**Background**

A contractor that clears footpaths and yards in business parks at night can't find enough drivers. It wants a driverless snow sweeper with a roller brush in front that can be angled, to work from its own depots.

**Goals**

- Sweep loose snow 50 mm deep at 1 m/s, at least 0.75 m wide with the brush angled.
- Angle the brush at least 25 degrees to either side.
- Let the brush follow rises and dips of 80 mm. With the brush raised and straight, clear ridges of 100 mm.
- Carry 20 kg of snow packed into the raised brush unit, and brake without tipping.
- Climb and hold a 10 degree slope.
- Sweep hard for one hour on a charge.
- Hitting a hidden kerb may cost a cheap part, not a repair.

**Constraints**

- It passes a 1.6 m gate, stands in a 3.2 m bay and turns round in a 4.5 m lane. Mass is at most 550 kg.
- It works from -20 to +5 °C in salted slush, and charges in unheated sheds. The body is IP54.
- The depots' chargers give 58 V and 30 A, for batteries of 51.2 V nominal.
- It carries the contractor's standard sensors: one lidar, four cameras, three radars and eight sonars, on 20 mm threaded necks.
- Emergency stops follow ISO 13850: at the machine, by radio, and on contact when reversing. A dead machine must roll by hand.
- Volume is 40 a year. The aim is 20,000 euros each for parts and shop work, with at most 10,000 euros of tooling in all.
- The maker is a small builder of grounds-care machines. It has a machine shop, sheet metal work, welding, 3D printing and assembly. Foundries, moulders, thermoformers, extruders, gear cutters, coaters and circuit board houses are within reach.

The designer's answer:

**Turning round in a lane**

The 4.5 m lane settles the running gear. With a steered front axle whose inner wheel turns 35 degrees, the 660 mm wheelbase puts the front corner of the brush hood on a circle of about 6.1 m. If the robot turns on the spot, that corner is 2.0 m from the centre and the circle is 4.0 m. So I take four fixed wheels and skid steering.

Scrubbing round on dry asphalt is the hard case. At 480 kg with snow and a friction of 0.7, the turning moment is about 0.7 x 4,709 N x 0.33 m = 1,090 N m. Over the 1,096 mm track that is 990 N a side, or 226 N m at the 456 mm tyres.

Four hub motors would need four drivers and four brakes, and a wheel with little load would waste its share. I use one 1 kW motor a side instead. A 30:1 planetary reducer and 15:30 sprockets give 60:1, and one chain runs to each wheel. This gives 170 N m a side rated and 340 peak, at 50 rpm or 1.19 m/s, and whichever wheel grips gets the torque. That also saves two motors, which serves the price. If one wheel takes the whole peak, its chain pulls 340 / 0.076 m = 4.5 kN, about a fifth of a 10B chain's breaking load.

Each chain case lies between the tub's side wall and an inner wall, and its axles run in a flange bearing on each wall. A front wheel carries about 1.9 kN, 125 mm outside its outer bearing. That is 237 N m on a 35 mm shaft, and the side force of scrubbing round can add 0.7 x 1.9 kN x 0.228 m = 303 N m. Together they bend it to 128 MPa before shocks. C45 yields above 300 MPa, but fatigue at the hub's keyway has to be worked out. The axles slide in slots to tighten each chain separately.

**A brush that rests lightly**

The brush is 520 mm across and 1,000 mm long. Angled at 30 degrees it still sweeps 866 mm. At 300 rpm its tips run at 8.2 m/s. Loose snow at 100 kg/m³ arrives at 5 kg/s and takes 41 N to throw. Bristle drag adds about 130 N, so the shaft needs some 45 N m. A 2 kW motor through 8:1 and a 20:25 chain gives 60 N m.

A rigid arm would dig in on a rise and miss a dip. So the lift lever and the arm are separate: the lever lifts the arm from below its upper plate, but has 18 degrees of free play before it could press it down. With the lever fully down, the arm floats from 10 degrees below level to 8 above. The brush also rolls freely by 5 degrees, because an angled brush tilts when its arm pitches.

The full weight of the brush unit would splay the bristles. An extension spring stretched by 95 mm pulls 250 + 95 x 13.4 = 1,520 N, 163 mm from the pivot. I estimate that this leaves 180 to 260 N on the bristles, still to be tested.

For lifting I compare hydraulics with a screw actuator. Hydraulics need a pump, a valve and oil that flows at -20 °C, for one short stroke. The self-locking screw holds without power. Even if the spring breaks and all 87 kg of yoke, head, brush and snow hung at the brush's axis, the load would be 87 x 9.81 x 0.838 = 715 N m. The actuator gives 6 kN x 0.149 m = 890 N m.

A second actuator swings the brush with 295 N m. Bristle drag at the far end of the brush asks for 130 N x 0.81 m = 105 N m. For the hidden kerb, its rear pin is aluminium with two 3.8 mm necks, which part at about 4.6 kN, below the 5 kN that the actuator holds at rest. Alloy and neck can vary by more than this 8%, so the neck must be set by shearing samples. Two horns on the arm then catch the head. The 6 mm side arms lie in the same path. A sideways load of 1.0 kN at the brush, shared by two arms over 0.32 m, bends them to about 350 MPa. S235 would yield and S355 only just hold, so they are cut from S700MC, which yields at 700 MPa. Thicker arms would rub on the hood when it shrinks in frost.

**Keeping weight on the rear wheels**

The raised brush hangs 1.2 m ahead of the front axle. I put the battery at the back and bolt two 18 kg plates to the stern. By estimate the rear wheels then keep about a fifth of the robot's own weight with 20 kg of snow on the head, and it tips at 0.36 g. The spring brakes give 2 x 2.5 N m x 60 / 0.228 m = 1.3 kN, or 0.28 g. Stronger brakes would stop it sooner and could lift the tail.

**Forty a year**

Castings and press tools would use up the tooling money, so the load-carrying structure is laser-cut plate and sawn tube, welded. The tub has 4 mm side walls and a folded 2 mm floor. Body panels are 2 mm aluminium, which stands up to salt where the paint is scratched. Their cut corners give the front radars flat seats.

The hood and roof cap need round edges and low weight. An injection mould 1.2 m long would cost more than the whole tooling limit, so both are vacuum formed in ASA over one-sided tools. That asks for draft and generous radii. Their screw holes are wide, because the plastic shrinks more than the metal below.

**Frost, melt water and cables**

Sixteen lithium iron phosphate cells give 51.2 V and 16 x 3.2 x 105 = 5.4 kWh. They mustn't be charged when frozen, so they stand in a foam-lined box on a 120 W mat. Warming 32 kg of cells by 20 degrees takes about 1.5 hours, losses aside.

The axle bearings' slotted seats can't be sealed well, so each chain case has a drain at both ends. Cables leave through glands in the nose and follow the arm with slack at its pivots. The brush cable has a plug, and the cap's leads meet in a hub with two plugs.

**Building and servicing it**

The tub is welded first, then takes axles, drives and battery. Electrics go on two shelves above, followed by the body frame, hitch, arm and brush head. Deck, belt, cap and wheels come last. Six screws free the cap. With hood, chain cover and chain off, four bolts free the brush, and its rings slide off the core once the bearing and end disc at its free end are removed.

**Against the brief**

- Sweeping: 1.19 m/s (1 asked) and 866 mm angled (750), met. The 50 mm of snow is covered by calculation and to be tested.
- Angle: 30 degrees each way (25), met.
- Following the ground: at the angled brush's middle, 104 mm up and 132 down (80), met.
- Ridges: 122 mm under the battery's bolts and about 160 under the raised, straight brush (100), met. Raised and angled, one end can hang to about 80 mm.
- Tipping: 0.28 g from the spring brakes against an estimated 0.36. Rolling and cold gears add 300 N and make it 0.34 g, so the centre of gravity and the stern weight have to be worked out. In an emergency stop the drivers lose power. Shorted wheel motors would then add 1,490 N or 0.32 g at rated torque and tip it, so the wheel drivers leave the phases open when unpowered. Only the brush's driver shorts them, to stop the brush. To be tested.
- Slope: 480 kg needs 820 N. The motors give 1,490 N rated and the brakes hold 1,300 N, met in force. That takes a friction of 0.18; ice gives about 0.1, so there it is missed until studs or chains are fitted.
- One hour: all motors at rated power draw about 4.7 kW, which gives 1.1 hours warm. More than an eighth lost to frost or age would miss it, so the true draw has to be worked out. To be tested at -20 °C.
- Kerb strike: missed for a blow in line with the kingpin, which doesn't load the necked pin at all. It needs a cheap breaking part of its own, whose place and breaking load have to be worked out. Blows nearer the brush's ends, which do load the pin, are to be tested, with the side arms as the weak spot.
- Gate, bay and lane: 1.38 m wide with the brush straight, 2.85 m long and a 4.2 m turning circle at full angle (1.6, 3.2 and 4.5), met.
- Mass: the parts add up to about 460 kg, below 550; to be weighed.
- Cold work and charging in the cold: to be tested.
- IP54: missed, as the tub's open 8 and 12 mm drains admit the 1 mm wire that IP5X bars. They need valves.
- Charger and sensors: met by the 16-cell battery (58 / 16 = 3.63 V a cell, 3.65 allowed) and a seat for each sensor's neck.
- Stops: four buttons, radio stop and rear bumper are there. The bumper spans 1,160 of the body's 1,352 mm, so contact at the tail's corners is missed: it must reach round them. Two of the buttons sit on the front corners, as the two behind the cap are out of reach from ahead. Conformity with ISO 13850 is to be tested.
- Rolling by hand: a handle opens the brakes, and the open phases free the motors, which would hold back with 1,490 N at rated torque if they were shorted. By estimate 460 x 9.81 x 0.03 = 135 N of rolling, 2 x 0.3 N m x 60 / 0.228 m = 158 N of cold gears and 130 N of bristle drag remain. That is some 420 N, a push for two people, to be tested. Nothing stops the robot while the handle is locked open, so a switch in the handle's sleeve keeps it from starting. On a 10 degree slope its weight pulls with 460 x 9.81 x 0.174 = 780 N and it would run away, so there it must first be roped to a vehicle by an eye at its uphill end.
- Price and tooling: not costed, which must be done before release. Two drive motors, one-sided forming tools and cut-and-welded steel serve them.

I accept some weaknesses. The brush is narrower than the 1,312 mm over the tyres and sweeps off-centre when angled, so passes must overlap. Nose and flanks have no bumper. That can't stay, as the robot runs 0.12 m until its brakes bite, then needs 0.26 m to brake from full speed on dry, level ground, 0.7 m down a 10 degree slope, where only 1,300 - 820 = 480 N is left to slow it, and far more on ice: protection of people ahead and beside it is missed. It must get a safety-rated scanner ahead and contact edges on hood and flanks. The scanner's view past the moving brush, the depth of the edges, a safe turning speed and the price have to be worked out. The cameras sit in plastic, which moves with temperature.

**It can still run into someone**

The model that follows has no scanner, no contact edges, no bumper round the tail's corners, no drain valves and no breaking part for the in-line blow. All five hold up its release.

design.py (build123d, millimetres) builds the pieces and their assembly, and ends with product, the parts list, where each made piece names the folder of its shop programs. Its other words: bodies: what moves as one, the first standing still; joins: how the copies of a body hold; joints: a tree, each at 0 in the pose drawn; stops: copies that meet at the end of a range; loops: pins that close a linkage; couples: gears, screws, belts and cables; rolls: how it runs on the floor; springs: their two ends; cables: drawn only; order: each copy with the way it comes from, and how far; show: about six seconds of the product at work; along: threaded on before the wire is fixed; yearly: how many are made in a year; spec: the ratings, loads, sizes and flows of such a product; drives: what moves each axis; tools: tool points with their payload. Part 1 of 5:

FILE: design.py
"""Driverless skid-steer snow sweeper with an angled roller brush. The nose points to -y, the robot's left is +x."""

import functools
import math

from build123d import *


def sin(angle):
    return math.sin(math.radians(angle))


def cos(angle):
    return math.cos(math.radians(angle))


def tan(angle):
    return math.tan(math.radians(angle))


UP = (Align.CENTER, Align.CENTER, Align.MIN)
DOWN = (Align.CENTER, Align.CENTER, Align.MAX)
BOTH = (1, -1)
CLEAR = {4: 4.5, 5: 5.5, 6: 6.6, 8: 9, 10: 11, 12: 13.5, 14: 15.5}  # ISO 273 clearance holes
CLINCH = {5: (6.4, 8.7)}  # self-clinching nuts: hole, body
RIVET_NUT = (7, 8.6, 12, 5.5)  # countersunk M5 rivet nut: hole, head, length, thread
PITCH = {4: 0.7, 5: 0.8, 6: 1, 8: 1.25, 10: 1.5, 12: 1.75, 14: 2}
KEYWAY = {19: (6, 6, 3.5, 2.8), 25: (8, 7, 4, 3.3), 30: (8, 7, 4, 3.3), 35: (10, 8, 5, 3.3)}  # DIN 6885: width, height, depth in shaft and in hub

# Wheels
TYRE_D, TYRE_W, TREAD, LUGS = 456, 216, 13, 20
RIM_D, RIM_W, RIM_FLANGE_D, RIM_T, DISC_T = 254, 178, 282, 2.5, 4
WHEEL_X, AXLE_Y, AXLE_Z = 548, 330, TYRE_D / 2
WHEEL_PCD, HUB_PILOT = 100, 60  # wheel face: 4 x M12 on a 100 circle
HUB_L, HUB_D, HUB_FLANGE_D, HUB_FLANGE_T, HUB_PILOT_L = 70, 55, 130, 14, 6
AXLE_D, AXLE_L, AXLE_FIT, AXLE_TAP = 35, 265, 0.02, 30  # ground g6 for UCFL207 units and the hub's H7
SPROCKET_KEY_L, HUB_KEY_L = 36, 56
SPACER_D, SPACER_BORE = 44, 35.5
END_WASHER = (13.5, 44, 4)  # ISO 7094 M12: bore, outside, thickness

# Flange bearing units: length, width, bolt spacing, flange, housing height, height in all, bore, ring length, ring outside, grub screws
UCFL207 = (161, 90, 130, 15, 34, 44.4, 35, 42.9, 46.1, 8)
UCFL206 = (148, 80, 117, 14, 31, 40.2, 30, 38.1, 39.7, 6)
STRAP_T, STRAP_EAR, STRAP_ARCH = 8, 14, (27, 43)  # tapped strap behind each axle bearing
JACK_BLOCK, JACK_AXIS, JACK_GAP, JACK_L = (24, 20, 10), 10, 8, 35  # M8 screws that push the bearings along their slots

# ISO 606 chains: pitch, roller, inner width, outer width, pin, pin length, plate height, tooth width
CHAIN_10B = (15.875, 10.16, 9.65, 16.6, 5.08, 19.6, 14.73, 9.1)
CHAIN_08B = (12.7, 8.51, 7.75, 14.5, 4.45, 17, 11.81, 7.2)
WHEEL_TEETH, SHORT_LINKS, LONG_LINKS, CHAIN_GAP = (15, 30), 56, 74, 30
BRUSH_TEETH, BRUSH_LINKS, BRUSH_SPROCKET_L, BRUSH_TAKE_UP = (20, 25), 74, 23, 8
SPROCKET_SHIM = (30.1, 42, 2)  # DIN 988; between bearing and sprocket, it keeps the brush chain off its cover
CHAIN_TAKE_UP = (-1, 8)  # how far each axle slides in and out along its case: more than an offset link takes out

# Motors of 100 frame (pilot 95, 4 x M8 on a 115 circle) and their planetary reducers
MOTOR_W, MOTOR_PILOT, MOTOR_PCD, MOTOR_FLANGE, MOTOR_SHAFT, ROTOR_D = 100, 95, 115, 12, 19, 60
WHEEL_MOTOR_L, BRUSH_MOTOR_L, BRAKE_L, ENCODER_L, MOTOR_SOCKET = 122, 180, 40, 28, 63
WHEEL_RATIO, WHEEL_REDUCER_L, REDUCER_FLANGE, REDUCER_FLANGE_T, REDUCER_BOLTS, REDUCER_PILOT = 30, 145, 150, 14, 120, 90
BRUSH_RATIO, BRUSH_REDUCER_L, BRUSH_REDUCER_PCD, BRUSH_REDUCER_PILOT = 8, 105, 80, 60
OUTPUT_D, OUTPUT_COLLAR, PINION_KEY_L, BRUSH_KEY_L, BRUSH_KEY_Z = 25, 35, 56, 18, 13.5
MOTOR_KEY_L, MOTOR_KEY_Z = 25, 20
RELEASE_LEVER, RELEASE_TURN, RELEASE_AT = (14, 110, 4), -30, -34  # hand release of each brake
PINION_WASHER, SHELL_WASHER = (10.5, 30, 2.5), (5.3, 15, 1.2)  # ISO 7093, M10 and M5
REDUCER_WASHER, SLOT_WASHER = (10.5, 20, 2), (15, 28, 2.5)  # ISO 7089, M10 and M14
POLE_WASHER, SEALING_WASHER = (6.4, 14, 1.5), (5.3, 10, 1)  # DIN 6796 M6, and a bonded seal M5

# Body
HALF, FRONT, CORNER_X, CORNER_ANGLE, CORNER_R, SKIN = 676, 625, 588, 30, 10, 2
CORNER_Y = FRONT - (HALF - CORNER_X) * tan(CORNER_ANGLE)
WAIST_Z, CHIN_Z, CHIN_X, RETURN_Y = 726, 195, 400, 500
JAW_Z, CHEEK_Z, SKIRT_Z, SILL_Z = 375, 432, 450, 435  # the lower edge, from the nose round to the flank
ARCH = [(170, SILL_Z), (260, 495), (410, 495), (RETURN_Y - 2, SKIRT_Z)]
DOOR_Y, DOOR_Z, DOOR_GAP, DOOR_R = -40, 702, 4, 20
CAP_Z, CAP_REAR, CAP_H, BROW_H, ROOF_Y, CAP_DRAFT, CAP_EDGE = 875, 200, 205, 115, -40, 8, 24
CAP_SHEET, CAP_WALL, HOOD_SHEET, HOOD_WALL, FORM_SKIRT = 5, 3.25, 6, 3.2, 30
PLINTH_W, PLINTH_Y, PLINTH_FOOT, PLINTH_H, PLINTH_DRAFT = 570, (-145, 155), 165, 240, 20
BELT_INSET, BELT_LIP, BELT_FOOT, BELT_TAB, BELT_SPLIT_Y = CAP_WALL / cos(CAP_DRAFT), 30, 28, 1100, 130
FITTING_H, LAMP_X, LAMP_L, LAMP_H, CAMERA_D, SIDE_CAMERA_Y, LIDAR_Y = 70, 478, 166, 48, 65, 55, -290
RADAR_W, RADAR_H, RADAR_Z, SONAR_D, SONAR_Z, SIDE_SONAR_Y = 84, 100, 668, 38, 562, -540
STOP_X, STOP_Z, TAIL_FITTING_X, TAIL_FITTING_Z, TAIL_SONAR_X, TAIL_RADAR_Z, RESET_X, RELEASE_Z = 610, 825, 250, 600, 480, 650, 125, 560
ISOLATOR_FLANGE, ISOLATOR_BODY, ISOLATOR_BOLTS = (74, 12), (58, 30), 58
PEG, PEG_OFF, PEG_HOLE = (4, 6), 24, 4.3  # the pin that clocks a lamp or sensor
LIDAR_D, LIDAR_HOLE, LIDAR_PLATE_D, LIDAR_SEAL_T, LIDAR_SEAL_GAP, MAST, MAST_OFF = 116, 124, 160, 5, 3.5, 25, 56  # mast and seal under the cap
NECK, GLAND, STOP_NECK = 20, 25, 22  # panel threads, all of pitch 1.5
NECK_L, GLAND_L, PANEL_NUT_H, STOP_BEZEL_H, LIDAR_BASE_H = 18, 10, 5, 11, 35

# Tub and body frame
TUB, WALL, FLOOR_T, STERN_T, FLOOR_Z, RAMP_Y, TUB_Z = 400, 4, 2, 6, 132, -470, 502
TUB_END = FRONT - SKIN
HORN_Y, HORN_Z, BULKHEAD_LIP, SPONSON_LIP = (-540, -400), 700, 48, 28
CASE_X, CASE_Y, CASE_Z, AXLE_HOLE, GASKET_T, GASKET_GAP = 292, 435, 392, 52, 3, 2
CASE_MID = (CASE_X + TUB) / 2
CASE_DRAIN_D, CASE_DRAIN_Y = 8, CASE_Y - 20
RIB_W, RIB_T, RIB_OFF = 20, 6, (80, -87)  # ribs above and below the reducer
WEIGHT, WEIGHTS, WEIGHT_Z, STERN_BOLT_X, WEIGHT_BOLT_Z = (796, 240, 12), 2, 253, 372, 80
BUMPER, BUMPER_RAIL_T, BUMPER_Z, BUMPER_LEAD_X, BUMPER_STUD_L = (1160, 60, 150), 6, 410, -300, 16
FRAME_W, FRAME_H, FRAME_WALL, FRAME_R, RAIL_Y, CROSS_Y, POST_X = 30, 40, 1.5, 3, 565, (-480, 187, 427), 422
RAIL_X, FRAME_Z, FOOT_T, FOOT_REACH = HALF - SKIN - FRAME_W / 2, WAIST_Z - FRAME_H / 2, 3, 34
SEAM_POST_L, SEAL_W, SEAL_T, SEAL_GAP, LEDGE_T, BEAD = 155, 20, 6, 4, 3, (4, 4.5)

# Hitch and lift arm
BAR, BAR_WALL, BAR_R, PAD_T = 40, 3, 5, 8
BAR_Y = -FRONT - PAD_T - BAR / 2
TOP_BAR_L, TOP_BAR_H, TOP_BAR_Z, MID_BAR_Z, LOW_BAR_L, LOW_BAR_Z, UPRIGHT_X = 644, 60, 630, 500, 536, 185, 225
PAD_X, PAD_W, PAD_H, PAD_BOLTS = 288, 64, 124, 94
WING = [(205, 205), (245, 225), (335, 360), (335, 445), (205, 445)]
WING_BOLTS = [(302, 412), (272, 330)]
BOX_X, BOX_Z, BOX_L, BOX_W, BOX_DEPTH, BOX_LID, BOX_WALL, BOX_R, BOX_PLATE_T = 130, 510, 220, 170, 88, 22, 3, 14, 5
BOX_FIXING, BOX_ENTRY, BOX_GLAND_X, BOX_GLAND_H = (130, 120), [(-64, 30), (-22, 38), (23, 38)], (-67, -22, 23), 60
ENTRY_HOLE, ACTUATOR_CABLE, BRUSH_CABLE, SOCKET_H, BRUSH_PLUG = 22, 9, 17, 12, (32, 55)
PIVOT_Y, PIVOT_Z, PIVOT_D, SLEEVE_D, SLEEVE_L = -712, 180, 20, 40, 260
END_PLAY, FORK_PLAY, BUSH_PRESS = 0.3, 0.5, 0.05  # on a pin; a side in a welded fork; of a bush in its H7 seat
ARM_T, ARM_GAP, ARM_HALF, ARM_REAR, ARM_TAPER_Y, ARM_WAIST, LEVER_X, WEB_Y, WEB_W = 6, 84, 116, -700, -790, (62, -835), 90, -850, 100
LIFT_TOP, LIFT_FOOT, HANGER_W = (-790, 525), (-865, 200), 30
KING_Y, KING_D, KING_BLOCK, CRANK, PIN_FIT = -910, 30, 60, 140, 0.06
PIVOT_BUSH, KING_BUSH = (20, 26, 20, 32, 3), (30, 38, 30, 46, 4)  # bore, outside, length, flange, its thickness
KEEPER_L, KEEPER_W, KEEPER_T, KEEPER_BITE, KEEPER_PLAY, PIN_OVER = 46, 20, 4, 3, 0.2, (10, 2)
KEEPER_HOLES, ARM_DRAINS = [(12, -14), (12, 14)], [(-50, 100), (50, 100)]
LIFT_RANGE, SLEW = (-10, 15), 30
FLOAT, LEVER_SEAT, LEVER_BOSS = 18, (70, 96), 30  # the arm rests on the lift lever, and is free to rise off it by that many degrees
ARM_TUBE_D, ARM_BUSH, CHEEK_T, CHEEK_REACH, CHEEK_TAIL, WELD_LAND = 52, (40, 46, 32, 52, 3), 8, 100, (33, 12), 5.5
SPRING_X, SPRING_TOP, SPRING_FOOT, SPRING_D, SPRING_WIRE, SPRING_END = -30, (-712, 655), (-860, 250), 54, 8, 36
LIFTING_EYE, LIFTING_HOLE, LIFTING_RIM = (-662, 678), 26, 13
STOP_PEG, SLEW_PEG_R, SLEW_OVER, HORN = (18, 24), 80, 3, (100, 30)  # pegs that end slew and roll; the slew's stops lie that many degrees past its range

# Screw actuators
EYE, EYE_SLOT, EYE_HOLE, ROD_D, BARREL_D, CAN_D, CAN_OFF, CAN_L, GEAR_Z = 28, 7, 12.2, 25, 42, 44, 46, 160, (18, 63)
LIFT_CLOSED, LIFT_STROKE, SLEW_CLOSED, SLEW_STROKE, CLEVIS_L, EYE_PIN_D = 290, 100, 320, 150, 38, 12
EYE_PIN_HEAD, EYE_PIN_TIP, E_CLIP = (18, 3), 5, (10, 1.2, 20)  # DIN 6799: groove, thickness, outside
SHEAR_NECK, SHEAR_GROOVE = 3.8, 1

# Brush head, about the kingpin
BRUSH_D, BRUSH_Y, RINGS, RING_W, RING_HUB_D, TUFTS, END_DISC_D, END_DISC_T = 520, -640, 40, 25, 170, 75, 250, 2
BRUSH_Z, BRUSH_HALF = BRUSH_D / 2, RINGS * RING_W / 2
CORE_D, CORE_WALL, CORE_END_T, CORE_PCD, DRIVE_BAR, STUB_D, STUB_ROOT, STUB_L, STUB_TAIL = 127, 2, 8, 90, (12, 4), 30, 40, 73, 12
STUB_COLLAR, CORE_L, PLUG_WELD, PLUG_WELDS, PLUG_WELD_PITCH = 50, 2 * BRUSH_HALF - CORE_END_T, 7, 9, 120
BEAM, BEAM_WALL, BEAM_R, BEAM_Y, BEAM_Z, SIDE_ARM_X, SIDE_ARM_T = 50, 3, 5, -295, 173, 568, 6
ROLL_X, YOKE_Y, ROLL_COLLAR, ROLL_TAP = -150, -185, 40, 30  # the roll pin lies toward the heavy drive end, so that the brush bears evenly
SLEW_BRACKET_W, SLEW_BRACKET_L, TIE_W, TIE_T = 64, 83, 8, 1.5
GUARD_T, GUARD_W, GUARD_Y, GUARD_Z, GUARD_SCREW_Y, GUARD_SCREW_Z = 3, 62, (-712, -545, -326), (195, 219, 234), (-490, -400), 221
COVER_X, COVER_Y, COVER_Z, COVER_SLOTS = (-508, -535), (-708, -260), (200, 330), ((112, 72), (54, 24))  # the chain's cover; slots for brush and pinion, inside and outside
COVER_SCREW_Y, COVER_SCREW_Z, COVER_SPACER = (-539, -445), 242, (5.3, 10, SIDE_ARM_X + COVER_X[1])
BRUSH_MOTOR_Z, MOTOR_PLATE_X, SLEW_BASE, HOOD_RAIL, HOOD_RAIL_Y = 275, -486, (-395, -130), 25, 25
LIMITER, HOOD_PAD = (5.3, 8, 6), (8, 20, 3.5)  # the hood's screws clamp sleeves with 3 N m, and it floats round these on rubber washers
HOOD_L, HOOD_EDGE, HOOD_DRAFT, HOOD_TILT, HOOD_DROP = 1200, 24, 3, 18, 8
HOOD_SECTION = [(-378, 0), (-374, 60), (-168, 334), (220, 362), (392, 152), (412, 0)]
HOOD_NOTCHES, NOTCH_H = [(ROLL_X - 41, ROLL_X + 41), (-45, 60)], 84  # ways for roll pin and tongue
HOOD_SCREW_X, HOOD_TAB_X, HOOD_TAB_H, HOOD_TAB_T, HOOD_HOLE = (-300, -100, 100, 300), 260, 108, 3, 10.5
REFLECTOR_L, REFLECTOR_W, REFLECTOR_AT = 115, 12, (-301, 108)

# Battery and electrics
CELLS, CELL_T, CELL_W, CELL_H, POLE_Y, POLE_H, BUSBAR_T = 16, 37, 130, 195, 33.5, 5, 2
BATTERY_Y, LINER, MAT_T, HEADROOM, HOLD_DOWN_T, BATTERY_FOOT, LUG_REACH = 528, 10, 2, 20, 25, 34, 17
SEPARATOR_T, BUSBAR_HUMP, LINER_SQUEEZE, PRESSURE_T, PRESSURE_GAP, PRESSURE_SCREWS, PRESSURE_SCREW_L = 1, 4, 3, 5, 6, (90, 110), 12
BATTERY_END_T, LID_FLANGE = 4, 40
CELL_PITCH = CELL_T + SEPARATOR_T
STACK_L = CELLS * CELL_PITCH - SEPARATOR_T
PRESSURE_X = STACK_L / 2 + LINER - LINER_SQUEEZE
BATTERY_L, BATTERY_W = 2 * (PRESSURE_X + PRESSURE_T + PRESSURE_GAP), CELL_W + 2 * (LINER + SKIN)
CELL_Z = SKIN + LINER + MAT_T
BATTERY_H = CELL_Z + CELL_H + HEADROOM
SHELF_L, SHELF_T, POWER_Y, POWER_W, CONTROL_Y, CONTROL_W = 880, 5, 307, 188, -80, 240
EAR, EAR_T = 12, 3  # mounting ears of the electric units
DRIVER, FUSE_BLOCK, CONTACTOR, BMS, MAIN_FUSE = (110, 150, 50), (100, 150, 35), (60, 80, 65), (90, 170, 22), (60, 100, 30)
COMPUTER, CONVERTER, FEED_FUSE, SAFETY, ROOF_HUB, ROOF_HUB_AT = (220, 150, 60), (90, 150, 45), (40, 70, 28), (70, 150, 55), (130, 70, 25), (-420, 60)
BOARD_L, BOARD_W, BOARD_T, BOARD_R, BOARD_HOLES, STANDOFF_H, PLUG_Y = 170, 110, 1.6, 3, (158, 98), 10, 46
PLUGS = {"supply": (-60, 1), "stop": (-36, 1), "right brake": (-12, 1), "left brake": (12, 1), "contactor": (36, 1), "drivers": (60, 1),
         "lift": (-54, -1), "slew": (-16, -1), "lamps": (20, -1), "computer": (52, -1)}  # x on the board, and its edge
ENTRY_H, ENTRY_D, PLUG_H, CABLE_BEND = 62, 12, 12, 3.6  # cables bend at that many diameters
LUG_H, STUD_OFF, STUD_L, STOP_BLOCK_L, TERMINAL_ROW, TERMINAL_ROW_AT = 12, 16, 18, 28, (80, 30, 66), (-45, -20)


# ---------------------------------------------------------------- places

def facing(point, way):
    """A place at a point, with its z pointing that way."""
    return Plane(origin=point, z_dir=way).location


def flank(x):
    """The plane across x, in which points are (y, z)."""
    return Plane.YZ.offset(x).location


def frontal(y):
    """The plane across y that looks ahead, in which points are (x, z)."""
    return Plane.XZ.offset(-y).location


def on(place, points, z=0):
    return [place * Pos(*point, z) for point in points]


def within(frame, places):
    return [frame * place for place in places]


def raised(places, z):
    return [place * Pos(0, 0, z) for place in places]


def behind(places, depth):
    """The same places on the far side of a wall, turned over."""
    return [place * Pos(0, 0, -depth) * Rot(180, 0, 0) for place in places]


def grid(across, along):
    return [(i * across / 2, j * along / 2) for i in BOTH for j in BOTH]


def circle_of_four(diameter):
    return grid(diameter * cos(45), diameter * cos(45))


def mirrored(points):
    return [(-x, y) for x, y in reversed(points)]


def plan(inset):
    """The left half of the nose seen from above: where its cut corner begins and ends."""
    x = CORNER_X - inset * tan(CORNER_ANGLE / 2)
    return [(x, inset - FRONT), (HALF - inset, inset - FRONT + (HALF - inset - x) * tan(CORNER_ANGLE))]


def chain_centres(chain, teeth, links):
    """Distance between the sprockets of a taut chain."""
    r1, r2 = [chain[0] / 2 / sin(180 / n) for n in teeth]
    lean = 0
    for _ in range(12):
        centres = (links - teeth[0] * (0.5 + lean / 180) - teeth[1] * (0.5 - lean / 180)) * chain[0] / 2 / cos(lean)
        lean = math.degrees(math.asin((r1 - r2) / centres))
    return centres


def chain_pins(chain, teeth, links, slope):
    """The pins of a chain that runs at that slope from a pinion at the origin, one of whose gaps lies on +x."""
    pitch, (n1, n2), centres = chain[0], teeth, chain_centres(chain, teeth, links)
    r1, r2 = [pitch / 2 / sin(180 / n) for n in teeth]
    lean = math.degrees(math.asin((r1 - r2) / centres))
    run, wrap = centres * cos(lean) / pitch, n2 * (0.5 - lean / 180)
    first, pins = (90 - lean + slope) * n1 / 360 % 1, []
    for s in (first + k for k in range(links)):
        if s < run:
            pin = Vector(r1 * sin(lean), r1 * cos(lean)) + Vector(cos(lean), -sin(lean)) * s * pitch
        elif s < run + wrap:
            pin = Vector(centres, 0) + Vector(0, r2).rotate(Axis.Z, -lean - (s - run) * 360 / n2)
        elif s < 2 * run + wrap:
            pin = Vector(centres + r2 * sin(lean), -r2 * cos(lean)) - Vector(cos(lean), sin(lean)) * (s - run - wrap) * pitch
        else:
            pin = Vector(0, -r1).rotate(Axis.Z, lean - (s - 2 * run - wrap) * 360 / n1)
        pins.append(pin.rotate(Axis.Z, slope))
    return pins


def chain_run(chain, teeth, links, pinion, wheel):
    """The pins of the chain between two axes, and the angle at which the large sprocket meshes with them."""
    way = Vector(wheel) - Vector(pinion)
    pins = chain_pins(chain, teeth, links, math.degrees(math.atan2(way.Y, way.X)))
    farthest = max(pins, key=lambda pin: pin.length) - way
    return pins, math.degrees(math.atan2(farthest.Y, farthest.X))


SIDES = [Location(), Rot(0, 0, 180)]  # the right drive is the left one turned round
OVER = Rot(180, 0, 0)

# Wheel drives: the motors pass each other, so each has a long and a short chain
SHORT_RUN, LONG_RUN = [chain_centres(CHAIN_10B, WHEEL_TEETH, links) for links in (SHORT_LINKS, LONG_LINKS)]
MOTOR_Y = (LONG_RUN ** 2 - SHORT_RUN ** 2) / (4 * AXLE_Y)
MOTOR_AT = (MOTOR_Y, AXLE_Z + math.sqrt(SHORT_RUN ** 2 - (AXLE_Y - MOTOR_Y) ** 2))
AXLES_AT = [(-AXLE_Y, AXLE_Z), (AXLE_Y, AXLE_Z)]
WHEEL_CHAINS = [chain_run(CHAIN_10B, WHEEL_TEETH, links, MOTOR_AT, axle) for links, axle in zip((LONG_LINKS, SHORT_LINKS), AXLES_AT)]
CHAIN_X = [CASE_MID + way * CHAIN_GAP / 2 for way in BOTH]
SPROCKET_L = CHAIN_GAP + CHAIN_10B[7]
SPACER_L = (TUB - CASE_X - SPROCKET_L) / 2 + UCFL207[5] - UCFL207[7]
AXLE_X, HUB_X = CASE_X - UCFL207[5] + 0.5, TUB + UCFL207[5]
DISC_X, HUB_KEY_X = HUB_X + HUB_L - HUB_PILOT_L, HUB_X + HUB_L / 2 - 2
PINION_X = CHAIN_X[1] + CHAIN_10B[7] / 2 - CHAIN_GAP
AXLES = [side * flank(0) * Pos(*axle) * Rot(0, 0, mesh) for side in SIDES for axle, (_, mesh) in zip(AXLES_AT, WHEEL_CHAINS)]
BEARING_BOLTS_AT = [(y + way * UCFL207[2] / 2, z) for y, z in AXLES_AT for way in BOTH]
OUTER_BEARINGS = [p for side in SIDES for p in on(side * flank(TUB), AXLES_AT)]
INNER_BEARINGS = behind(OUTER_BEARINGS, TUB - CASE_X)
AXLE_BEARING_BOLTS = [unit * Pos(way * UCFL207[2] / 2, 0, UCFL207[3]) for unit in INNER_BEARINGS + OUTER_BEARINGS for way in BOTH]
STRAPS = [unit * Pos(0, 0, -WALL - STRAP_T) * Rot(0, 0, turn) for units, turn in ((INNER_BEARINGS, 180), (OUTER_BEARINGS, 0)) for unit in units]
JACKS = [Plane(origin=(unit * Pos(0, 0, JACK_AXIS)).position + way * UCFL207[0] / 2, x_dir=(0, 0, 1), z_dir=way).location
         for unit in INNER_BEARINGS + OUTER_BEARINGS for way in [Vector(0, -math.copysign(1, unit.position.Y), 0)]]  # at the ear that looks toward the motor
JACK_BLOCKS = [Plane(origin=(jack * Pos(0, 0, JACK_GAP + JACK_BLOCK[2] / 2)).position, x_dir=unit.z_axis.direction, z_dir=(0, 1, 0)).location
               for jack, unit in zip(JACKS, INNER_BEARINGS + OUTER_BEARINGS)]
WHEEL_REDUCERS = [side * flank(CASE_X) * Pos(*MOTOR_AT) for side in SIDES]
WHEEL_MOTORS = [reducer * Pos(0, 0, -WHEEL_REDUCER_L) for reducer in WHEEL_REDUCERS]
REDUCER_BOLT_PLACES = [p for reducer in WHEEL_REDUCERS for p in behind(on(reducer, grid(REDUCER_BOLTS, REDUCER_BOLTS)), REDUCER_FLANGE_T)]
CASE_SCREWS = [facing((CASE_X - SKIN, y, CASE_Z - 16), (-1, 0, 0)) for y in (-390, -130, 130, 390)]
RIBS = [side * Pos(CASE_X + WALL + RIB_W / 2, 0, MOTOR_AT[1] + off) * Rot(0, 0, 90) for side in SIDES for off in RIB_OFF]

# Stern
WEIGHT_BOLTS_AT = [(side * STERN_BOLT_X, way * WEIGHT_BOLT_Z) for way in BOTH for side in BOTH]
WEIGHT_BOLTS = on(frontal(TUB_END - STERN_T) * Pos(0, WEIGHT_Z), WEIGHT_BOLTS_AT)
WEIGHT_NUTS = behind(WEIGHT_BOLTS, STERN_T + WEIGHTS * WEIGHT[2])  # the upper two are eye nuts, for towing and lashing
BUMPER_PLACE = frontal(TUB_END) * Pos(0, BUMPER_Z) * OVER
BUMPER_STUDS_AT = [(side * STERN_BOLT_X, 0) for side in BOTH]

# Body frame and panels
POST_L = WAIST_Z - FRAME_H - TUB_Z - FOOT_T
POSTS = [Pos(side * POST_X, y, TUB_Z) * Rot(0, 0, 180 if y == CROSS_Y[1] else 0) for side in BOTH for y in CROSS_Y]
FOOT_BOLTS = [post * Pos(0, FOOT_REACH, FOOT_T) for post in POSTS]
LIP_Z = TUB_Z + SPONSON_LIP - 13
RETURN_SCREWS_AT = [(RETURN_Y + 20, FRAME_Z), (RETURN_Y + 20, LIP_Z)]
FLANK_SCREWS_AT = [*((y, WAIST_Z - 10) for y in (-470, -80, 200, 470)), (-470, LIP_Z), (-80, LIP_Z)]
DOOR_SCREWS_AT = [(y, z) for y in (10, 460) for z in (DOOR_Z - 8, LIP_Z)]


def flank_screws(points, sides=BOTH):
    return [facing((side * HALF, y, z), (side, 0, 0)) for side in sides for y, z in points]


NOSE_SCREWS, TAIL_SCREWS = flank_screws(mirrored(RETURN_SCREWS_AT)), flank_screws(RETURN_SCREWS_AT)
FLANK_SCREWS, DOOR_SCREWS = flank_screws(FLANK_SCREWS_AT), flank_screws(DOOR_SCREWS_AT)
SIDE_SCREWS = NOSE_SCREWS + TAIL_SCREWS + FLANK_SCREWS + DOOR_SCREWS
STERN_SCREWS = [facing((x, FRONT, SKIRT_Z + 25), (0, 1, 0)) for x in (-350, 0, 350)]
TOP = Pos(0, 0, WAIST_Z + SKIN)
BELT_SIDE_MID = (BELT_SPLIT_Y - RETURN_Y) / 2
BELT_SCREWS = on(TOP, [*((x, -FRONT + 20) for x in (-330, 0, 330)), *((x, CAP_REAR - 19) for x in (-450, 0, 450)),
                       *((side * (HALF - 19), BELT_SIDE_MID + way * 270) for side in BOTH for way in BOTH)])
DECK_SCREWS = on(TOP, [*((side * RAIL_X, y) for side in BOTH for y in (240, 545)), *((x, CROSS_Y[2]) for x in (-250, 250))])
LIP_SCREWS, RAIL_SCREWS = [[place for place in SIDE_SCREWS if (place.position.Z > FRAME_Z - FRAME_H) == high] for high in (False, True)]
BULKHEAD_SCREWS, FRAME_SCREWS = BELT_SCREWS[:3], RAIL_SCREWS + BELT_SCREWS[3:] + DECK_SCREWS
FRAME_RIVET_NUTS = raised(FRAME_SCREWS, -SKIN)
SEAMS = raised(flank_screws([(y, WAIST_Z - FRAME_H - SEAM_POST_L / 2) for y in (1 - RETURN_Y, DOOR_Y - DOOR_GAP / 2, RETURN_Y - 1)]), -SKIN - GASKET_GAP)
CAP = Pos(0, 0, CAP_Z)


def on_cap(turn, reach, along, height):
    """A place on the cap's leaning wall: turn 0 is the brow, 90 the left side."""
    return CAP * Rot(0, 0, turn) * Pos(along, -reach, 0) * Rot(90 - CAP_DRAFT, 0, 0) * Pos(0, height)


CAP_SCREWS = [*(on_cap(side * 90, HALF, side * (BELT_SIDE_MID + way * 230), 17) for side in BOTH for way in BOTH), *(on_cap(180, CAP_REAR, x, 17) for x in (-230, 230))]
LAMPS = [on_cap(0, FRONT, side * LAMP_X, FITTING_H) for side in BOTH]
CAMERAS = [on_cap(0, FRONT, 0, FITTING_H), *(on_cap(side * 90, HALF, side * SIDE_CAMERA_Y, FITTING_H) for side in BOTH),
           on_cap(180, CAP_REAR, 0, FITTING_H)]  # the rear one
BROW_Y = BROW_H * tan(CAP_DRAFT) - FRONT
ROOF_SLOPE = math.degrees(math.atan2(CAP_H - BROW_H, ROOF_Y - BROW_Y))
LIDAR = CAP * Pos(0, LIDAR_Y, BROW_H + (LIDAR_Y - BROW_Y) * tan(ROOF_SLOPE)) * Rot(ROOF_SLOPE, 0, 0)
LIDAR_SEAT = LIDAR * Pos(0, 0, -CAP_WALL - LIDAR_SEAL_GAP)
MAST_FOOT = Vector(0, CROSS_Y[0], WAIST_Z)
MAST_RUN = (LIDAR_SEAT * Pos(0, -MAST_OFF, -FOOT_T)).position - MAST_FOOT
MAST_MITRES = [MAST_RUN.get_angle(Vector(0, 0, 1)) + slope for slope in (0, ROOF_SLOPE)]
ROOF_HUB_PLACE = CAP * Pos(*ROOF_HUB_AT, CAP_H - CAP_WALL) * OVER
ANTENNA = CAP * Pos(0, sum(PLINTH_Y) / 2, PLINTH_H - CAP_WALL) * OVER
CORNERS = [Pos(side * (HALF + CORNER_X) / 2, -(FRONT + CORNER_Y) / 2) * Rot(0, 0, side * CORNER_ANGLE) * frontal(0) for side in BOTH]
RADARS = [corner * Pos(0, RADAR_Z) for corner in CORNERS]
SONARS = [*(corner * Pos(-side * 12, SONAR_Z) for corner, side in zip(CORNERS, BOTH)), *flank_screws([(SIDE_SONAR_Y, SONAR_Z)])]
STOPS = [facing((side * STOP_X, CAP_REAR - BELT_INSET, STOP_Z), (0, 1, 0)) for side in BOTH]
FRONT_STOPS = [corner * Pos(0, STOP_Z, -BELT_INSET) for corner in CORNERS]  # on the belt's cut corners
TAIL = frontal(FRONT) * Rot(0, 180, 0)  # looks astern; points are (-x, z)
ISOLATOR, CHARGE_SOCKET = on(TAIL, [(-side * TAIL_FITTING_X, TAIL_FITTING_Z) for side in BOTH])
ISOLATOR_SCREWS = on(ISOLATOR, grid(ISOLATOR_BOLTS, ISOLATOR_BOLTS), ISOLATOR_FLANGE[1])
TAIL_RADAR, RESET, RELEASE = on(TAIL, [(0, TAIL_RADAR_Z), (-RESET_X, TAIL_RADAR_Z), (0, RELEASE_Z)])
TAIL_SONARS = [*on(TAIL, [(-side * TAIL_SONAR_X, SONAR_Z) for side in BOTH]), *flank_screws([(-SIDE_SONAR_Y, SONAR_Z)])]

# Hitch, lift arm and actuators
HITCH_BOLTS_AT = [(side * x, z) for side in BOTH for x, z in (*WING_BOLTS, *((PAD_X, TOP_BAR_Z + way * PAD_BOLTS / 2) for way in BOTH))]
HITCH_BOLTS = on(frontal(-FRONT - PAD_T), HITCH_BOLTS_AT)
BOX = frontal(BAR_Y - BAR / 2 - BOX_PLATE_T) * Pos(BOX_X, BOX_Z)
NOSE_GLANDS = on(frontal(-FRONT) * Pos(BOX_X, BOX_Z), BOX_ENTRY)
BOX_GLANDS_AT = [facing((x, -BOX_W / 2, BOX_GLAND_H), (0, -1, 0)) for x in BOX_GLAND_X]
BOX_GLANDS = [BOX * place for place in BOX_GLANDS_AT]
LID_SCREWS_AT = grid(BOX_L - 24, BOX_W - 24)
PIVOT = flank(0) * Pos(PIVOT_Y, PIVOT_Z)
LUG_X = SLEEVE_L / 2 + PIVOT_BUSH[4] + FORK_PLAY
ARM_TOP, ARM_BOTTOM = PIVOT_Z + ARM_GAP / 2, PIVOT_Z - ARM_GAP / 2
BLOCK_H = ARM_GAP - 2 * (KING_BUSH[4] + FORK_PLAY)
KING = Pos(0, KING_Y, 0)
HEAD = KING * Rot(0, 0, -SLEW)


def strut(base, tip, pin):
    """The places of an actuator's two eyes, with its motor along the pin."""
    base, tip = Vector(base), Vector(tip)
    return [Plane(origin=eye, x_dir=pin, z_dir=tip - base).location for eye in (base, tip)]


SLEW_Z = ARM_TOP + ARM_T / 2
LIFT_EYES = strut((-LEVER_X, *LIFT_TOP), (-LEVER_X, *LIFT_FOOT), (-1, 0, 0))
SLEW_EYES = strut((HEAD * Pos(*SLEW_BASE, SLEW_Z)).position, (0, KING_Y - CRANK, SLEW_Z), (0, 0, 1))
HANGER_X = EYE / 2 + FORK_PLAY
CHEEK_X = LEVER_X - ARM_T / 2 - WELD_LAND - CHEEK_T / 2  # the lever swings clear of the right cheek's outer welds
ARM_TUBE_L = SLEEVE_L / 2 + LEVER_X - ARM_T / 2 - END_PLAY - ARM_BUSH[4]
ARM_TUBE = PIVOT * Pos(0, 0, (SLEEVE_L - ARM_TUBE_L) / 2)
SPRING_EYES = strut((SPRING_X, *SPRING_TOP), (SPRING_X, *SPRING_FOOT), (1, 0, 0))
HANGER_PIN = LIFT_EYES[0] * Rot(0, 90, 0) * Pos(0, 0, HANGER_X + ARM_T)
SHEAR_PIN, *EYE_PINS = [eye * Rot(0, 90, 0) * Pos(0, 0, EYE / 2) for eye in (*SLEW_EYES, *SPRING_EYES, LIFT_EYES[1])]
HANGER_GRIP, EYE_GRIP = 2 * (HANGER_X + ARM_T) + END_PLAY, EYE + END_PLAY
PIVOT_GRIP, KING_GRIP = 2 * (LUG_X + PAD_T), ARM_GAP + 2 * ARM_T
PIVOT_PIN, KINGPIN = PIVOT * Pos(0, 0, PIVOT_GRIP / 2), KING * Pos(0, 0, ARM_TOP + ARM_T) * Rot(0, 0, 90)
KEEPERS = [PIVOT_PIN * Pos(PIVOT_D / 2 - KEEPER_BITE, 0), KINGPIN * Pos(KING_D / 2 - KEEPER_BITE, 0)]
KEEPER_SCREWS = [p for keeper in KEEPERS for p in on(keeper, KEEPER_HOLES, KEEPER_T)]

# Brush head; these places are in the head's own frame
BRUSH_RUN = chain_centres(CHAIN_08B, BRUSH_TEETH, BRUSH_LINKS)
BRUSH_MOTOR_AT = (BRUSH_Y + math.sqrt(BRUSH_RUN ** 2 - (BRUSH_MOTOR_Z - BRUSH_Z) ** 2), BRUSH_MOTOR_Z)
FAR_END = Plane(origin=(0, 0, 0), x_dir=(0, -1, 0), z_dir=(-1, 0, 0)).location  # looks out of the driven end; points are (-y, z)
BRUSH_CHAIN, BRUSH_MESH = chain_run(CHAIN_08B, BRUSH_TEETH, BRUSH_LINKS, (-BRUSH_MOTOR_AT[0], BRUSH_MOTOR_Z), (-BRUSH_Y, BRUSH_Z))
BRUSH = FAR_END * Pos(-BRUSH_Y, BRUSH_Z) * Rot(0, 0, BRUSH_MESH)
BRUSH_ENDS = [BRUSH, BRUSH * OVER]
BRUSH_SHIM_X = SIDE_ARM_X - UCFL206[5] - SPROCKET_SHIM[2]
BRUSH_CHAIN_X = BRUSH_SHIM_X - CHAIN_08B[7] / 2
BRUSH_SEAT_X = BRUSH_SHIM_X - BRUSH_SPROCKET_L
BRUSH_PINION = FAR_END * Pos(-BRUSH_MOTOR_AT[0], BRUSH_MOTOR_Z)
BRUSH_REDUCER = BRUSH_PINION * Pos(0, 0, -MOTOR_PLATE_X)
BRUSH_MOTOR = BRUSH_REDUCER * Pos(0, 0, -BRUSH_REDUCER_L)
TILTED = Pos(0, BRUSH_Y, BRUSH_Z) * Rot(-HOOD_TILT, 0, 0)
BRUSH_BEARINGS = [TILTED * Rot(0, 0, turn) * flank(-SIDE_ARM_X) for turn in (0, 180)]
BRUSH_BEARING_BOLTS = [p for unit in BRUSH_BEARINGS for p in behind(on(unit, [(way * UCFL206[2] / 2, 0) for way in BOTH]), SIDE_ARM_T + SLOT_WASHER[2])]
GUARD_SCREWS = [facing((-SIDE_ARM_X - SIDE_ARM_T, y, GUARD_SCREW_Z), (-1, 0, 0)) for y in GUARD_SCREW_Y]
SLEW_POST_L = ARM_TOP - BEAM_Z + BEAM / 2
SLEW_POST = Pos(SLEW_BASE[0] + (EYE - SLEW_BRACKET_W) / 2, YOKE_Y, ARM_TOP - SLEW_POST_L / 2)
YOKE_L = -SLEW_POST.position.X - BEAM
YOKE = Pos(-(BEAM + YOKE_L) / 2, YOKE_Y, BEAM_Z)
ROLL = frontal(BEAM_Y) * Pos(ROLL_X, BEAM_Z)
ROLL_GRIP = BLOCK_H + 2 * KING_BUSH[4] + END_PLAY
ROLL_RANGE = math.degrees(math.asin((BEAM / 2 - BEAM_WALL - STOP_PEG[0] / 2) / -ROLL_X))  # the peg on the beam meets the tongue's bore
BEAM_L = [SIDE_ARM_X - side * ROLL_X - KING_BLOCK / 2 for side in BOTH]
STOP_PEGS = [facing((0, -SLEW_PEG_R, BEAM_Z - BEAM / 2), (0, 0, -1)), facing((0, BEAM_Y + BEAM / 2, BEAM_Z), (0, 1, 0))]
COVER_SCREWS = [facing((-SIDE_ARM_X - SIDE_ARM_T, y, COVER_SCREW_Z), (-1, 0, 0)) for y in COVER_SCREW_Y]
TIE_REACH = (BEAM + BRUSH_CABLE) / 2 + 0.2
TIE = frontal(-140) * Pos(0, BEAM_Z)  # on the tongue, with the cable on its +x
HOOD = TILTED * Pos(0, 0, -HOOD_DROP)


def hood_facet(index):
    """A place in the hood's frame at the start of one of its facets, y along the facet and z outward."""
    (y0, z0), (y1, z1) = HOOD_SECTION[index:index + 2]
    return Plane(origin=(0, y0, z0), x_dir=(1, 0, 0), z_dir=(0, z0 - z1, y1 - y0)).location


def hood_cheek(side):
    return Plane(origin=(side * HOOD_L / 2, 0, 0), x_dir=(0, 1, 0), z_dir=(side, 0, tan(HOOD_DRAFT))).location


HOOD_ROOF = hood_facet(2) * Pos(0, HOOD_RAIL_Y - HOOD_SECTION[2][0])
HOOD_ROOF_TILT = HOOD_ROOF.orientation.X
HOOD_BACK = hood_facet(4) * Pos(0, math.dist(*HOOD_SECTION[4:]) - HOOD_TAB_H)
HOOD_ROOF_SCREWS = on(HOOD_ROOF, [(x, 0) for x in HOOD_SCREW_X])
HOOD_BACK_SCREWS = on(HOOD_BACK, [(side * HOOD_TAB_X, 0) for side in BOTH])
HOOD_RAIL_PLACE = HOOD * HOOD_ROOF * Pos(0, 0, -LIMITER[2] - HOOD_RAIL / 2)
REFLECTORS = [hood_cheek(side) * Pos(REFLECTOR_AT[0], side * REFLECTOR_AT[1]) * Rot(0, 0, side * hood_facet(1).orientation.X) for side in BOTH]

# Battery; these places are in the battery's own frame
BATTERY = Pos(0, BATTERY_Y, FLOOR_Z + FLOOR_T)
CELL_X = [(k - (CELLS - 1) / 2) * CELL_PITCH for k in range(CELLS)]
POLE_Z = CELL_Z + CELL_H + POLE_H
BUSBARS = [Pos(x + CELL_PITCH / 2, POLE_Y * (-1) ** k, POLE_Z) for k, x in enumerate(CELL_X[:-1])]
CELL_LUGS = [Pos(x, -POLE_Y, POLE_Z) for x in (CELL_X[0], CELL_X[-1])]
BATTERY_TOP = Pos(0, 0, BATTERY_H + SKIN)
GROMMETS = on(BATTERY_TOP, [(x, -POLE_Y - LUG_REACH) for x in (CELL_X[0], 0, CELL_X[-1])])
BMS_PLACE, MAIN_FUSE_PLACE = [BATTERY_TOP * Pos(x, 0) * Rot(0, 0, 90) for x in (-135, 135)]
BATTERY_LID_SCREWS = [facing((side * (BATTERY_L / 2 + BATTERY_END_T + SKIN), way * 30, BATTERY_H - 14), (side, 0, 0)) for side in BOTH for way in BOTH]
BATTERY_FOOT_SCREWS = on(Pos(0, 0, BATTERY_END_T), grid(BATTERY_L + BATTERY_FOOT + 12, 104))
STACK_ENDS = [side * flank(0) * Pos(0, CELL_Z + CELL_H / 2) for side in SIDES]
STACK_SCREWS = [p for end in STACK_ENDS for p in on(end, grid(*PRESSURE_SCREWS), PRESSURE_X + PRESSURE_T + PRESSURE_SCREW_L)]

# Heat plate and control shelf
POWER, CONTROL = [Pos(0, y, TUB_Z + SHELF_T) for y in (POWER_Y, CONTROL_Y)]
SHELF_SCREWS_AT = grid(SHELF_L - 30, 120)
SHELF_SCREWS = on(POWER, SHELF_SCREWS_AT) + on(CONTROL, SHELF_SCREWS_AT)
DRIVERS = on(POWER, [(x, 0) for x in (-320, -190, -60)])  # right wheels, left wheels, brush
FUSE_BLOCK_PLACE, FEED_FUSE_PLACE, *CONTACTORS = on(POWER, [(60, 0), (365, 0), (290, 0), (180, 0)])
COMPUTER_PLACE, CONTROLLER, SAFETY_PLACE, CONVERTER_PLACE = on(CONTROL, [(-260, 0), (30, 0), (195, 0), (300, 0)])


def ears(size):
    return grid(size[0] - 20, size[1] + EAR)


def ear_screws(*units):
    return [p for place, size in units for p in on(place, ears(size), EAR_T)]


POWER_SCREWS = ear_screws(*((place, DRIVER) for place in DRIVERS), (FUSE_BLOCK_PLACE, FUSE_BLOCK), *((place, CONTACTOR) for place in CONTACTORS), (FEED_FUSE_PLACE, FEED_FUSE))
CONTROL_SCREWS = ear_screws((COMPUTER_PLACE, COMPUTER), (SAFETY_PLACE, SAFETY), (CONVERTER_PLACE, CONVERTER))
BATTERY_TOP_NUTS = ear_screws((BMS_PLACE, BMS), (MAIN_FUSE_PLACE, MAIN_FUSE))
STANDOFFS = on(CONTROLLER, grid(*BOARD_HOLES), BOX_WALL)
BOARD = CONTROLLER * Pos(0, 0, BOX_WALL + STANDOFF_H)


# ---------------------------------------------------------------- features

def drill(places, diameter, depth, frame=Location()):
    """Holes down the -z of each place, in the piece being built; frame is where that piece stands."""
    with Locations(*[frame.inverse() * place * Pos(0, 0, 1) for place in places]):
        Cylinder(diameter / 2, depth + 1, align=DOWN, mode=Mode.SUBTRACT)


def pegs(places):
    """Where the pins lie that clock these fittings."""
    return [place * Pos(PEG_OFF, 0) for place in places]


def rivet_nut_holes(places, frame=Location()):
    hole, head, *_ = RIVET_NUT
    with Locations(*within(frame.inverse(), places)):
        CounterSinkHole(hole / 2, head / 2, FRAME_WALL + 1, 90)


def outline(points, radius=0):
    """A polygon, with all its corners rounded."""
    area = sum(x0 * y1 - x1 * y0 for (x0, y0), (x1, y1) in zip(points, [*points[1:], points[0]]))
    with BuildSketch() as shape:
        Polygon(*(points if area > 0 else points[::-1]), align=None)
        if radius:
            fillet(shape.vertices(), radius)
    return shape.sketch


def bent(path, thickness, radius):
    """The section of a folded sheet that lies to the left of a path, with that inside radius."""
    front = [Vector(point) for point in path]
    lefts = [(b - a).normalized().rotate(Axis.Z, 90) for a, b in zip(front, front[1:])]
    back = [p + (m + n) * (thickness / (1 + m.dot(n))) for p, m, n in zip(front, [lefts[0], *lefts], [*lefts, lefts[-1]])]
    with BuildSketch() as section:
        Polygon(*front, *back[::-1], align=None)
        for p, q, m, n in zip(front[1:], back[1:], lefts, lefts[1:]):
            outer, inner = (p, q) if m.cross(n).Z > 0 else (q, p)
            fillet(section.vertices().sort_by_distance(inner)[0], radius)
            fillet(section.vertices().sort_by_distance(outer)[0], radius + thickness)
    return section.sketch


def half_section(*points):
    """The section (radius, z) of a round piece, ready to be revolved."""
    return Plane.XZ * outline(list(points))


def box_tube(width, height, wall, radius, length):
    """A cut length of hollow section along x, about its middle."""
    with BuildPart() as tube:
        with BuildSketch(Plane.YZ):
            RectangleRounded(width, height, radius)
            RectangleRounded(width - 2 * wall, height - 2 * wall, radius - wall, mode=Mode.SUBTRACT)
        extrude(amount=length / 2, both=True)
    return tube.part


def ring(bore, outside, height):
    with BuildPart() as part:
        Cylinder(outside / 2, height, align=UP)
        Hole(bore / 2)
    return part.part


def oblong(length, width):
    with BuildSketch() as shape:
        SlotOverall(length, width)
    return shape.sketch


def shaft_keyway(diameter, length, z):
    """Sinks a keyway into the +x side of the shaft being built."""
    width, _, depth, _ = KEYWAY[diameter]
    extrude(Plane.YZ.offset(diameter / 2 - depth) * Pos(0, z) * Rot(0, 0, 90) * oblong(length, width), depth + 1, mode=Mode.SUBTRACT)


def keyed_bore(diameter, length):
    """Bores the hub being built, with a keyway on +x."""
    width, _, _, depth = KEYWAY[diameter]
    Cylinder(diameter / 2, 2 * length, mode=Mode.SUBTRACT)
    Box(diameter / 2 + depth, width, 2 * length, align=(Align.MIN, Align.CENTER, Align.CENTER), mode=Mode.SUBTRACT)


def key_place(diameter, z):
    return Pos(diameter / 2 - KEYWAY[diameter][2], 0, z) * Rot(0, 90, 0)


# ---------------------------------------------------------------- tub

def axle_slots(mode):
    """Slots, in the sketch being built, for both axles and their bearings' bolts: each axle slides outward to tighten its own chain."""
    back, out = CHAIN_TAKE_UP
    for points, width in ((AXLES_AT, AXLE_HOLE), (BEARING_BOLTS_AT, CLEAR[14])):
        with Locations(*[(y + math.copysign((back + out) / 2, y), z) for y, z in points]):
            SlotCenterToCenter(out - back, width, mode=mode)


def make_floor():
    with BuildPart() as floor:
        section = bent([(WALL - TUB_END, CHIN_Z + 35), (WALL - TUB_END, CHIN_Z), (RAMP_Y, FLOOR_Z), (TUB_END - STERN_T, FLOOR_Z)], FLOOR_T, FLOOR_T)
        extrude(Plane.YZ * section, TUB - WALL, both=True)
        drill([BATTERY * place for place in BATTERY_FOOT_SCREWS], CLEAR[6], 10)
        drill([Pos(0, y, FLOOR_Z + FLOOR_T) for y in (-420, 400)], 12, FLOOR_T)  # drains for melt water
        drill([Pos(x, y, FLOOR_Z + FLOOR_T) for x, y in grid(2 * CASE_MID, 2 * CASE_DRAIN_Y)], CASE_DRAIN_D, FLOOR_T)  # a drain at each end of both chain cases
    return floor.part


def make_tub_wall():
    front, rear = WALL - TUB_END, TUB_END - STERN_T
    with BuildPart() as wall:
        with BuildSketch():
            add(outline([(front, CHIN_Z), (RAMP_Y, FLOOR_Z), (rear, FLOOR_Z), (rear, TUB_Z), (HORN_Y[1], TUB_Z), (HORN_Y[0], HORN_Z), (front, HORN_Z)]))
            axle_slots(Mode.SUBTRACT)
        extrude(amount=WALL)
    return wall.part


def make_front_bulkhead():
    with BuildPart() as bulkhead:
        section = bent([(BULKHEAD_LIP - TUB_END, WAIST_Z), (-TUB_END, WAIST_Z), (-TUB_END, CHIN_Z)], WALL, WALL)
        extrude(Plane.YZ * section, TUB, both=True)
        with BuildSketch(Plane.XZ.offset(TUB_END)):
            with Locations(*HITCH_BOLTS_AT):
                Circle(CLEAR[12] / 2)
            with Locations((0, 360)):
                RectangleRounded(380, 220, 40)  # lightening window
            with Locations((0, BOX_Z + BOX_ENTRY[0][1] + 25)):
                RectangleRounded(380, 120, 20)  # window for the head's cables
        extrude(amount=-WALL, mode=Mode.SUBTRACT)
        drill(BULKHEAD_SCREWS, CLINCH[5][0], 10)
    return bulkhead.part


def make_stern_plate():
    with BuildPart() as plate:
        with BuildSketch():
            with Locations((0, (FLOOR_Z + TUB_Z) / 2)):
                Rectangle(2 * TUB, TUB_Z - FLOOR_Z)
            with Locations(*[(place.position.X, place.position.Z) for place in STERN_SCREWS]):
                Circle(5 / 2, mode=Mode.SUBTRACT)
            with Locations((0, WEIGHT_Z)), Locations(*WEIGHT_BOLTS_AT):
                Circle(CLEAR[12] / 2, mode=Mode.SUBTRACT)
            with Locations((0, BUMPER_Z)), Locations(*BUMPER_STUDS_AT):
                Circle(CLEAR[6] / 2, mode=Mode.SUBTRACT)
            with Locations((BUMPER_LEAD_X, BUMPER_Z)):
                Circle(ENTRY_D / 2 + 0.25, mode=Mode.SUBTRACT)
        extrude(amount=STERN_T)
    return plate.part


def make_counterweight():
    """With these, the rear wheels keep a fifth of the robot's own weight when the head is raised and full of snow."""
    with BuildPart() as weight:
        with BuildSketch():
            RectangleRounded(*WEIGHT[:2], 15)
            with Locations(*WEIGHT_BOLTS_AT):
                Circle(CLEAR[12] / 2, mode=Mode.SUBTRACT)
        extrude(amount=-WEIGHT[2])
    return weight.part

def make_bumper_rail():
    with BuildPart() as rail:
        Box(*BUMPER[:2], BUMPER_RAIL_T, align=UP)
        with Locations(*BUMPER_STUDS_AT):
            Cylinder(6 / 2, BUMPER_STUD_L, align=DOWN)
        with Locations((BUMPER_LEAD_X, 0)):
            Cylinder(ENTRY_D / 2, STERN_T + 4, align=DOWN)  # sleeve of the lead
    return rail.part


def make_bumper():
    with BuildPart() as bumper:
        Box(*BUMPER[:2], BUMPER[2] - BUMPER_RAIL_T, align=UP)
        fillet(bumper.edges().group_by(Axis.Z)[-1], 20)
    return bumper.part


def make_case_wall():
    """The inner wall of a chain case, which carries the reducer and the inner bearings."""
    with BuildPart() as wall:
        section = bent([(TUB - WALL, CASE_Y), (CASE_X, CASE_Y), (CASE_X, -CASE_Y), (TUB - WALL, -CASE_Y)], WALL, WALL)
        extrude(Plane.XY.offset(FLOOR_Z + FLOOR_T) * section, CASE_Z - FLOOR_Z - FLOOR_T)
        with BuildSketch(Plane.YZ.offset(CASE_X)):
            axle_slots(Mode.ADD)
            with Locations(MOTOR_AT):
                Circle(REDUCER_PILOT / 2 + 0.2)
                with Locations(*grid(REDUCER_BOLTS, REDUCER_BOLTS)):
                    Circle(CLEAR[10] / 2)
        extrude(amount=WALL, mode=Mode.SUBTRACT)
        drill(CASE_SCREWS, 4, 10)
    return wall.part


def make_case_rib():
    """Leads the moment of the overhung pinions along the wall, to the ends of the case."""
    with BuildPart() as rib:
        Box(2 * (CASE_Y - 2 * WALL - 1), RIB_W, RIB_T)
    return rib.part


def make_bearing_strap():
    """Both bolts of a bearing screw into it, so that they are tightened from outside the case."""
    (inner, outer), reach = STRAP_ARCH, UCFL207[2] / 2
    with BuildPart() as strap:
        with BuildSketch():
            Circle(outer)
            split(bisect_by=Plane.XZ.offset(STRAP_EAR), keep=Keep.BOTTOM)
            SlotCenterToCenter(2 * reach, 2 * STRAP_EAR)
            with Locations((0, -STRAP_EAR)):
                SlotCenterToCenter(2 * STRAP_EAR, 2 * inner, rotation=90, mode=Mode.SUBTRACT)  # straddles the axle
            with GridLocations(2 * reach, 0, 2, 1):
                Circle(14 / 2, mode=Mode.SUBTRACT)
        extrude(amount=STRAP_T)
    return strap.part


def make_jack_block():
    """About its screw; the -x edge is welded to the wall."""
    width, height, thickness = JACK_BLOCK
    with BuildPart() as block:
        with Locations((height / 2 - JACK_AXIS, 0)):
            Box(height, width, thickness)
        Hole(8 / 2)
    return block.part


def make_case_lid():
    top = CASE_Z + GASKET_GAP + SKIN
    with BuildPart() as lid:
        section = bent([(TUB - WALL - 1, top), (CASE_X - SKIN, top), (CASE_X - SKIN, CASE_Z - 25)], SKIN, SKIN)
        extrude(Plane.XZ * section, CASE_Y, both=True)
        drill(CASE_SCREWS, CLEAR[4], SKIN)
    return lid.part


def make_case_gasket():
    with BuildPart() as gasket:
        Box(TUB - WALL - CASE_X - 2, 2 * CASE_Y, GASKET_T, align=(Align.MIN, Align.CENTER, Align.MAX))
    return gasket.part


def sponson(side):
    """The roof of a wheel well, with a lip that carries the side panels."""
    corner = plan(SKIN + SEAL_GAP)
    edge = [(TUB, corner[0][1]), *corner]
    with BuildPart() as part:
        with BuildSketch(Plane.XY.offset(TUB_Z - SKIN)) as shape:
            add(outline([*edge, *((x, -y) for x, y in reversed(edge))]))
            fillet(shape.vertices().sort_by(Axis.X)[2:], CORNER_R - SEAL_GAP)
        extrude(amount=SKIN)
        lip = bent([(corner[1][0] - 10, TUB_Z - SKIN), (HALF - SKIN, TUB_Z - SKIN), (HALF - SKIN, TUB_Z + SPONSON_LIP)], SKIN, SKIN)
        extrude(Plane.XZ * lip, RAIL_Y - 5, both=True)
        if side < 0:
            mirror(about=Plane.YZ, mode=Mode.REPLACE)
        drill(LIP_SCREWS + SHELF_SCREWS, CLINCH[5][0], 10)
        drill(FOOT_BOLTS, CLEAR[6], 10)
    return part.part


def make_left_sponson():
    return sponson(1)


def make_right_sponson():
    return sponson(-1)


def make_sponson_seal():
    """Sponge tape inside nose or tail; the sponson's edge presses a third into it, and keeps the tyre's slush out."""
    with BuildPart() as seal:
        corner = plan(SKIN)
        extrude(bent([(TUB, corner[0][1]), *corner, (corner[1][0], 5 - RAIL_Y)], SEAL_T, CORNER_R - SEAL_T), SEAL_W / 2, both=True)
    return seal.part


# ---------------------------------------------------------------- running gear

AXLE_KEYWAYS = [(SPROCKET_KEY_L + KEYWAY[AXLE_D][0], CASE_MID - AXLE_X), (HUB_KEY_L, HUB_KEY_X - AXLE_X)]


def make_axle():
    with BuildPart() as axle:
        Cylinder((AXLE_D - AXLE_FIT) / 2, AXLE_L, align=UP)
        chamfer(axle.edges().filter_by(GeomType.CIRCLE), 1)
        drill([Pos(0, 0, AXLE_L), OVER], 12, AXLE_TAP)
        for keyway in AXLE_KEYWAYS:
            shaft_keyway(AXLE_D, *keyway)
    return axle.part


def make_axle_spacer():
    with BuildPart() as spacer:
        Cylinder(SPACER_D / 2, SPACER_L, align=UP)
        chamfer(spacer.edges().filter_by(GeomType.CIRCLE), 0.5)
        Hole(SPACER_BORE / 2)
    return spacer.part


def make_hub():
    seat = HUB_L - HUB_PILOT_L
    back, bore = seat - HUB_FLANGE_T, AXLE_D / 2
    with BuildPart() as hub:
        revolve(half_section((bore + 0.5, 0), (HUB_D / 2 - 1, 0), (HUB_D / 2, 1), (HUB_D / 2, back - 4), (HUB_D / 2 + 4, back), (HUB_FLANGE_D / 2 - 1, back),
                             (HUB_FLANGE_D / 2, back + 1), (HUB_FLANGE_D / 2, seat - 1), (HUB_FLANGE_D / 2 - 1, seat), (HUB_PILOT / 2, seat), (HUB_PILOT / 2, HUB_L - 1),
                             (HUB_PILOT / 2 - 1, HUB_L), (bore, HUB_L), (bore, 0.5)), Axis.Z)
        keyed_bore(AXLE_D, HUB_L)
        drill(on(Pos(0, 0, seat), circle_of_four(WHEEL_PCD)), 12, HUB_FLANGE_T)
    return hub.part
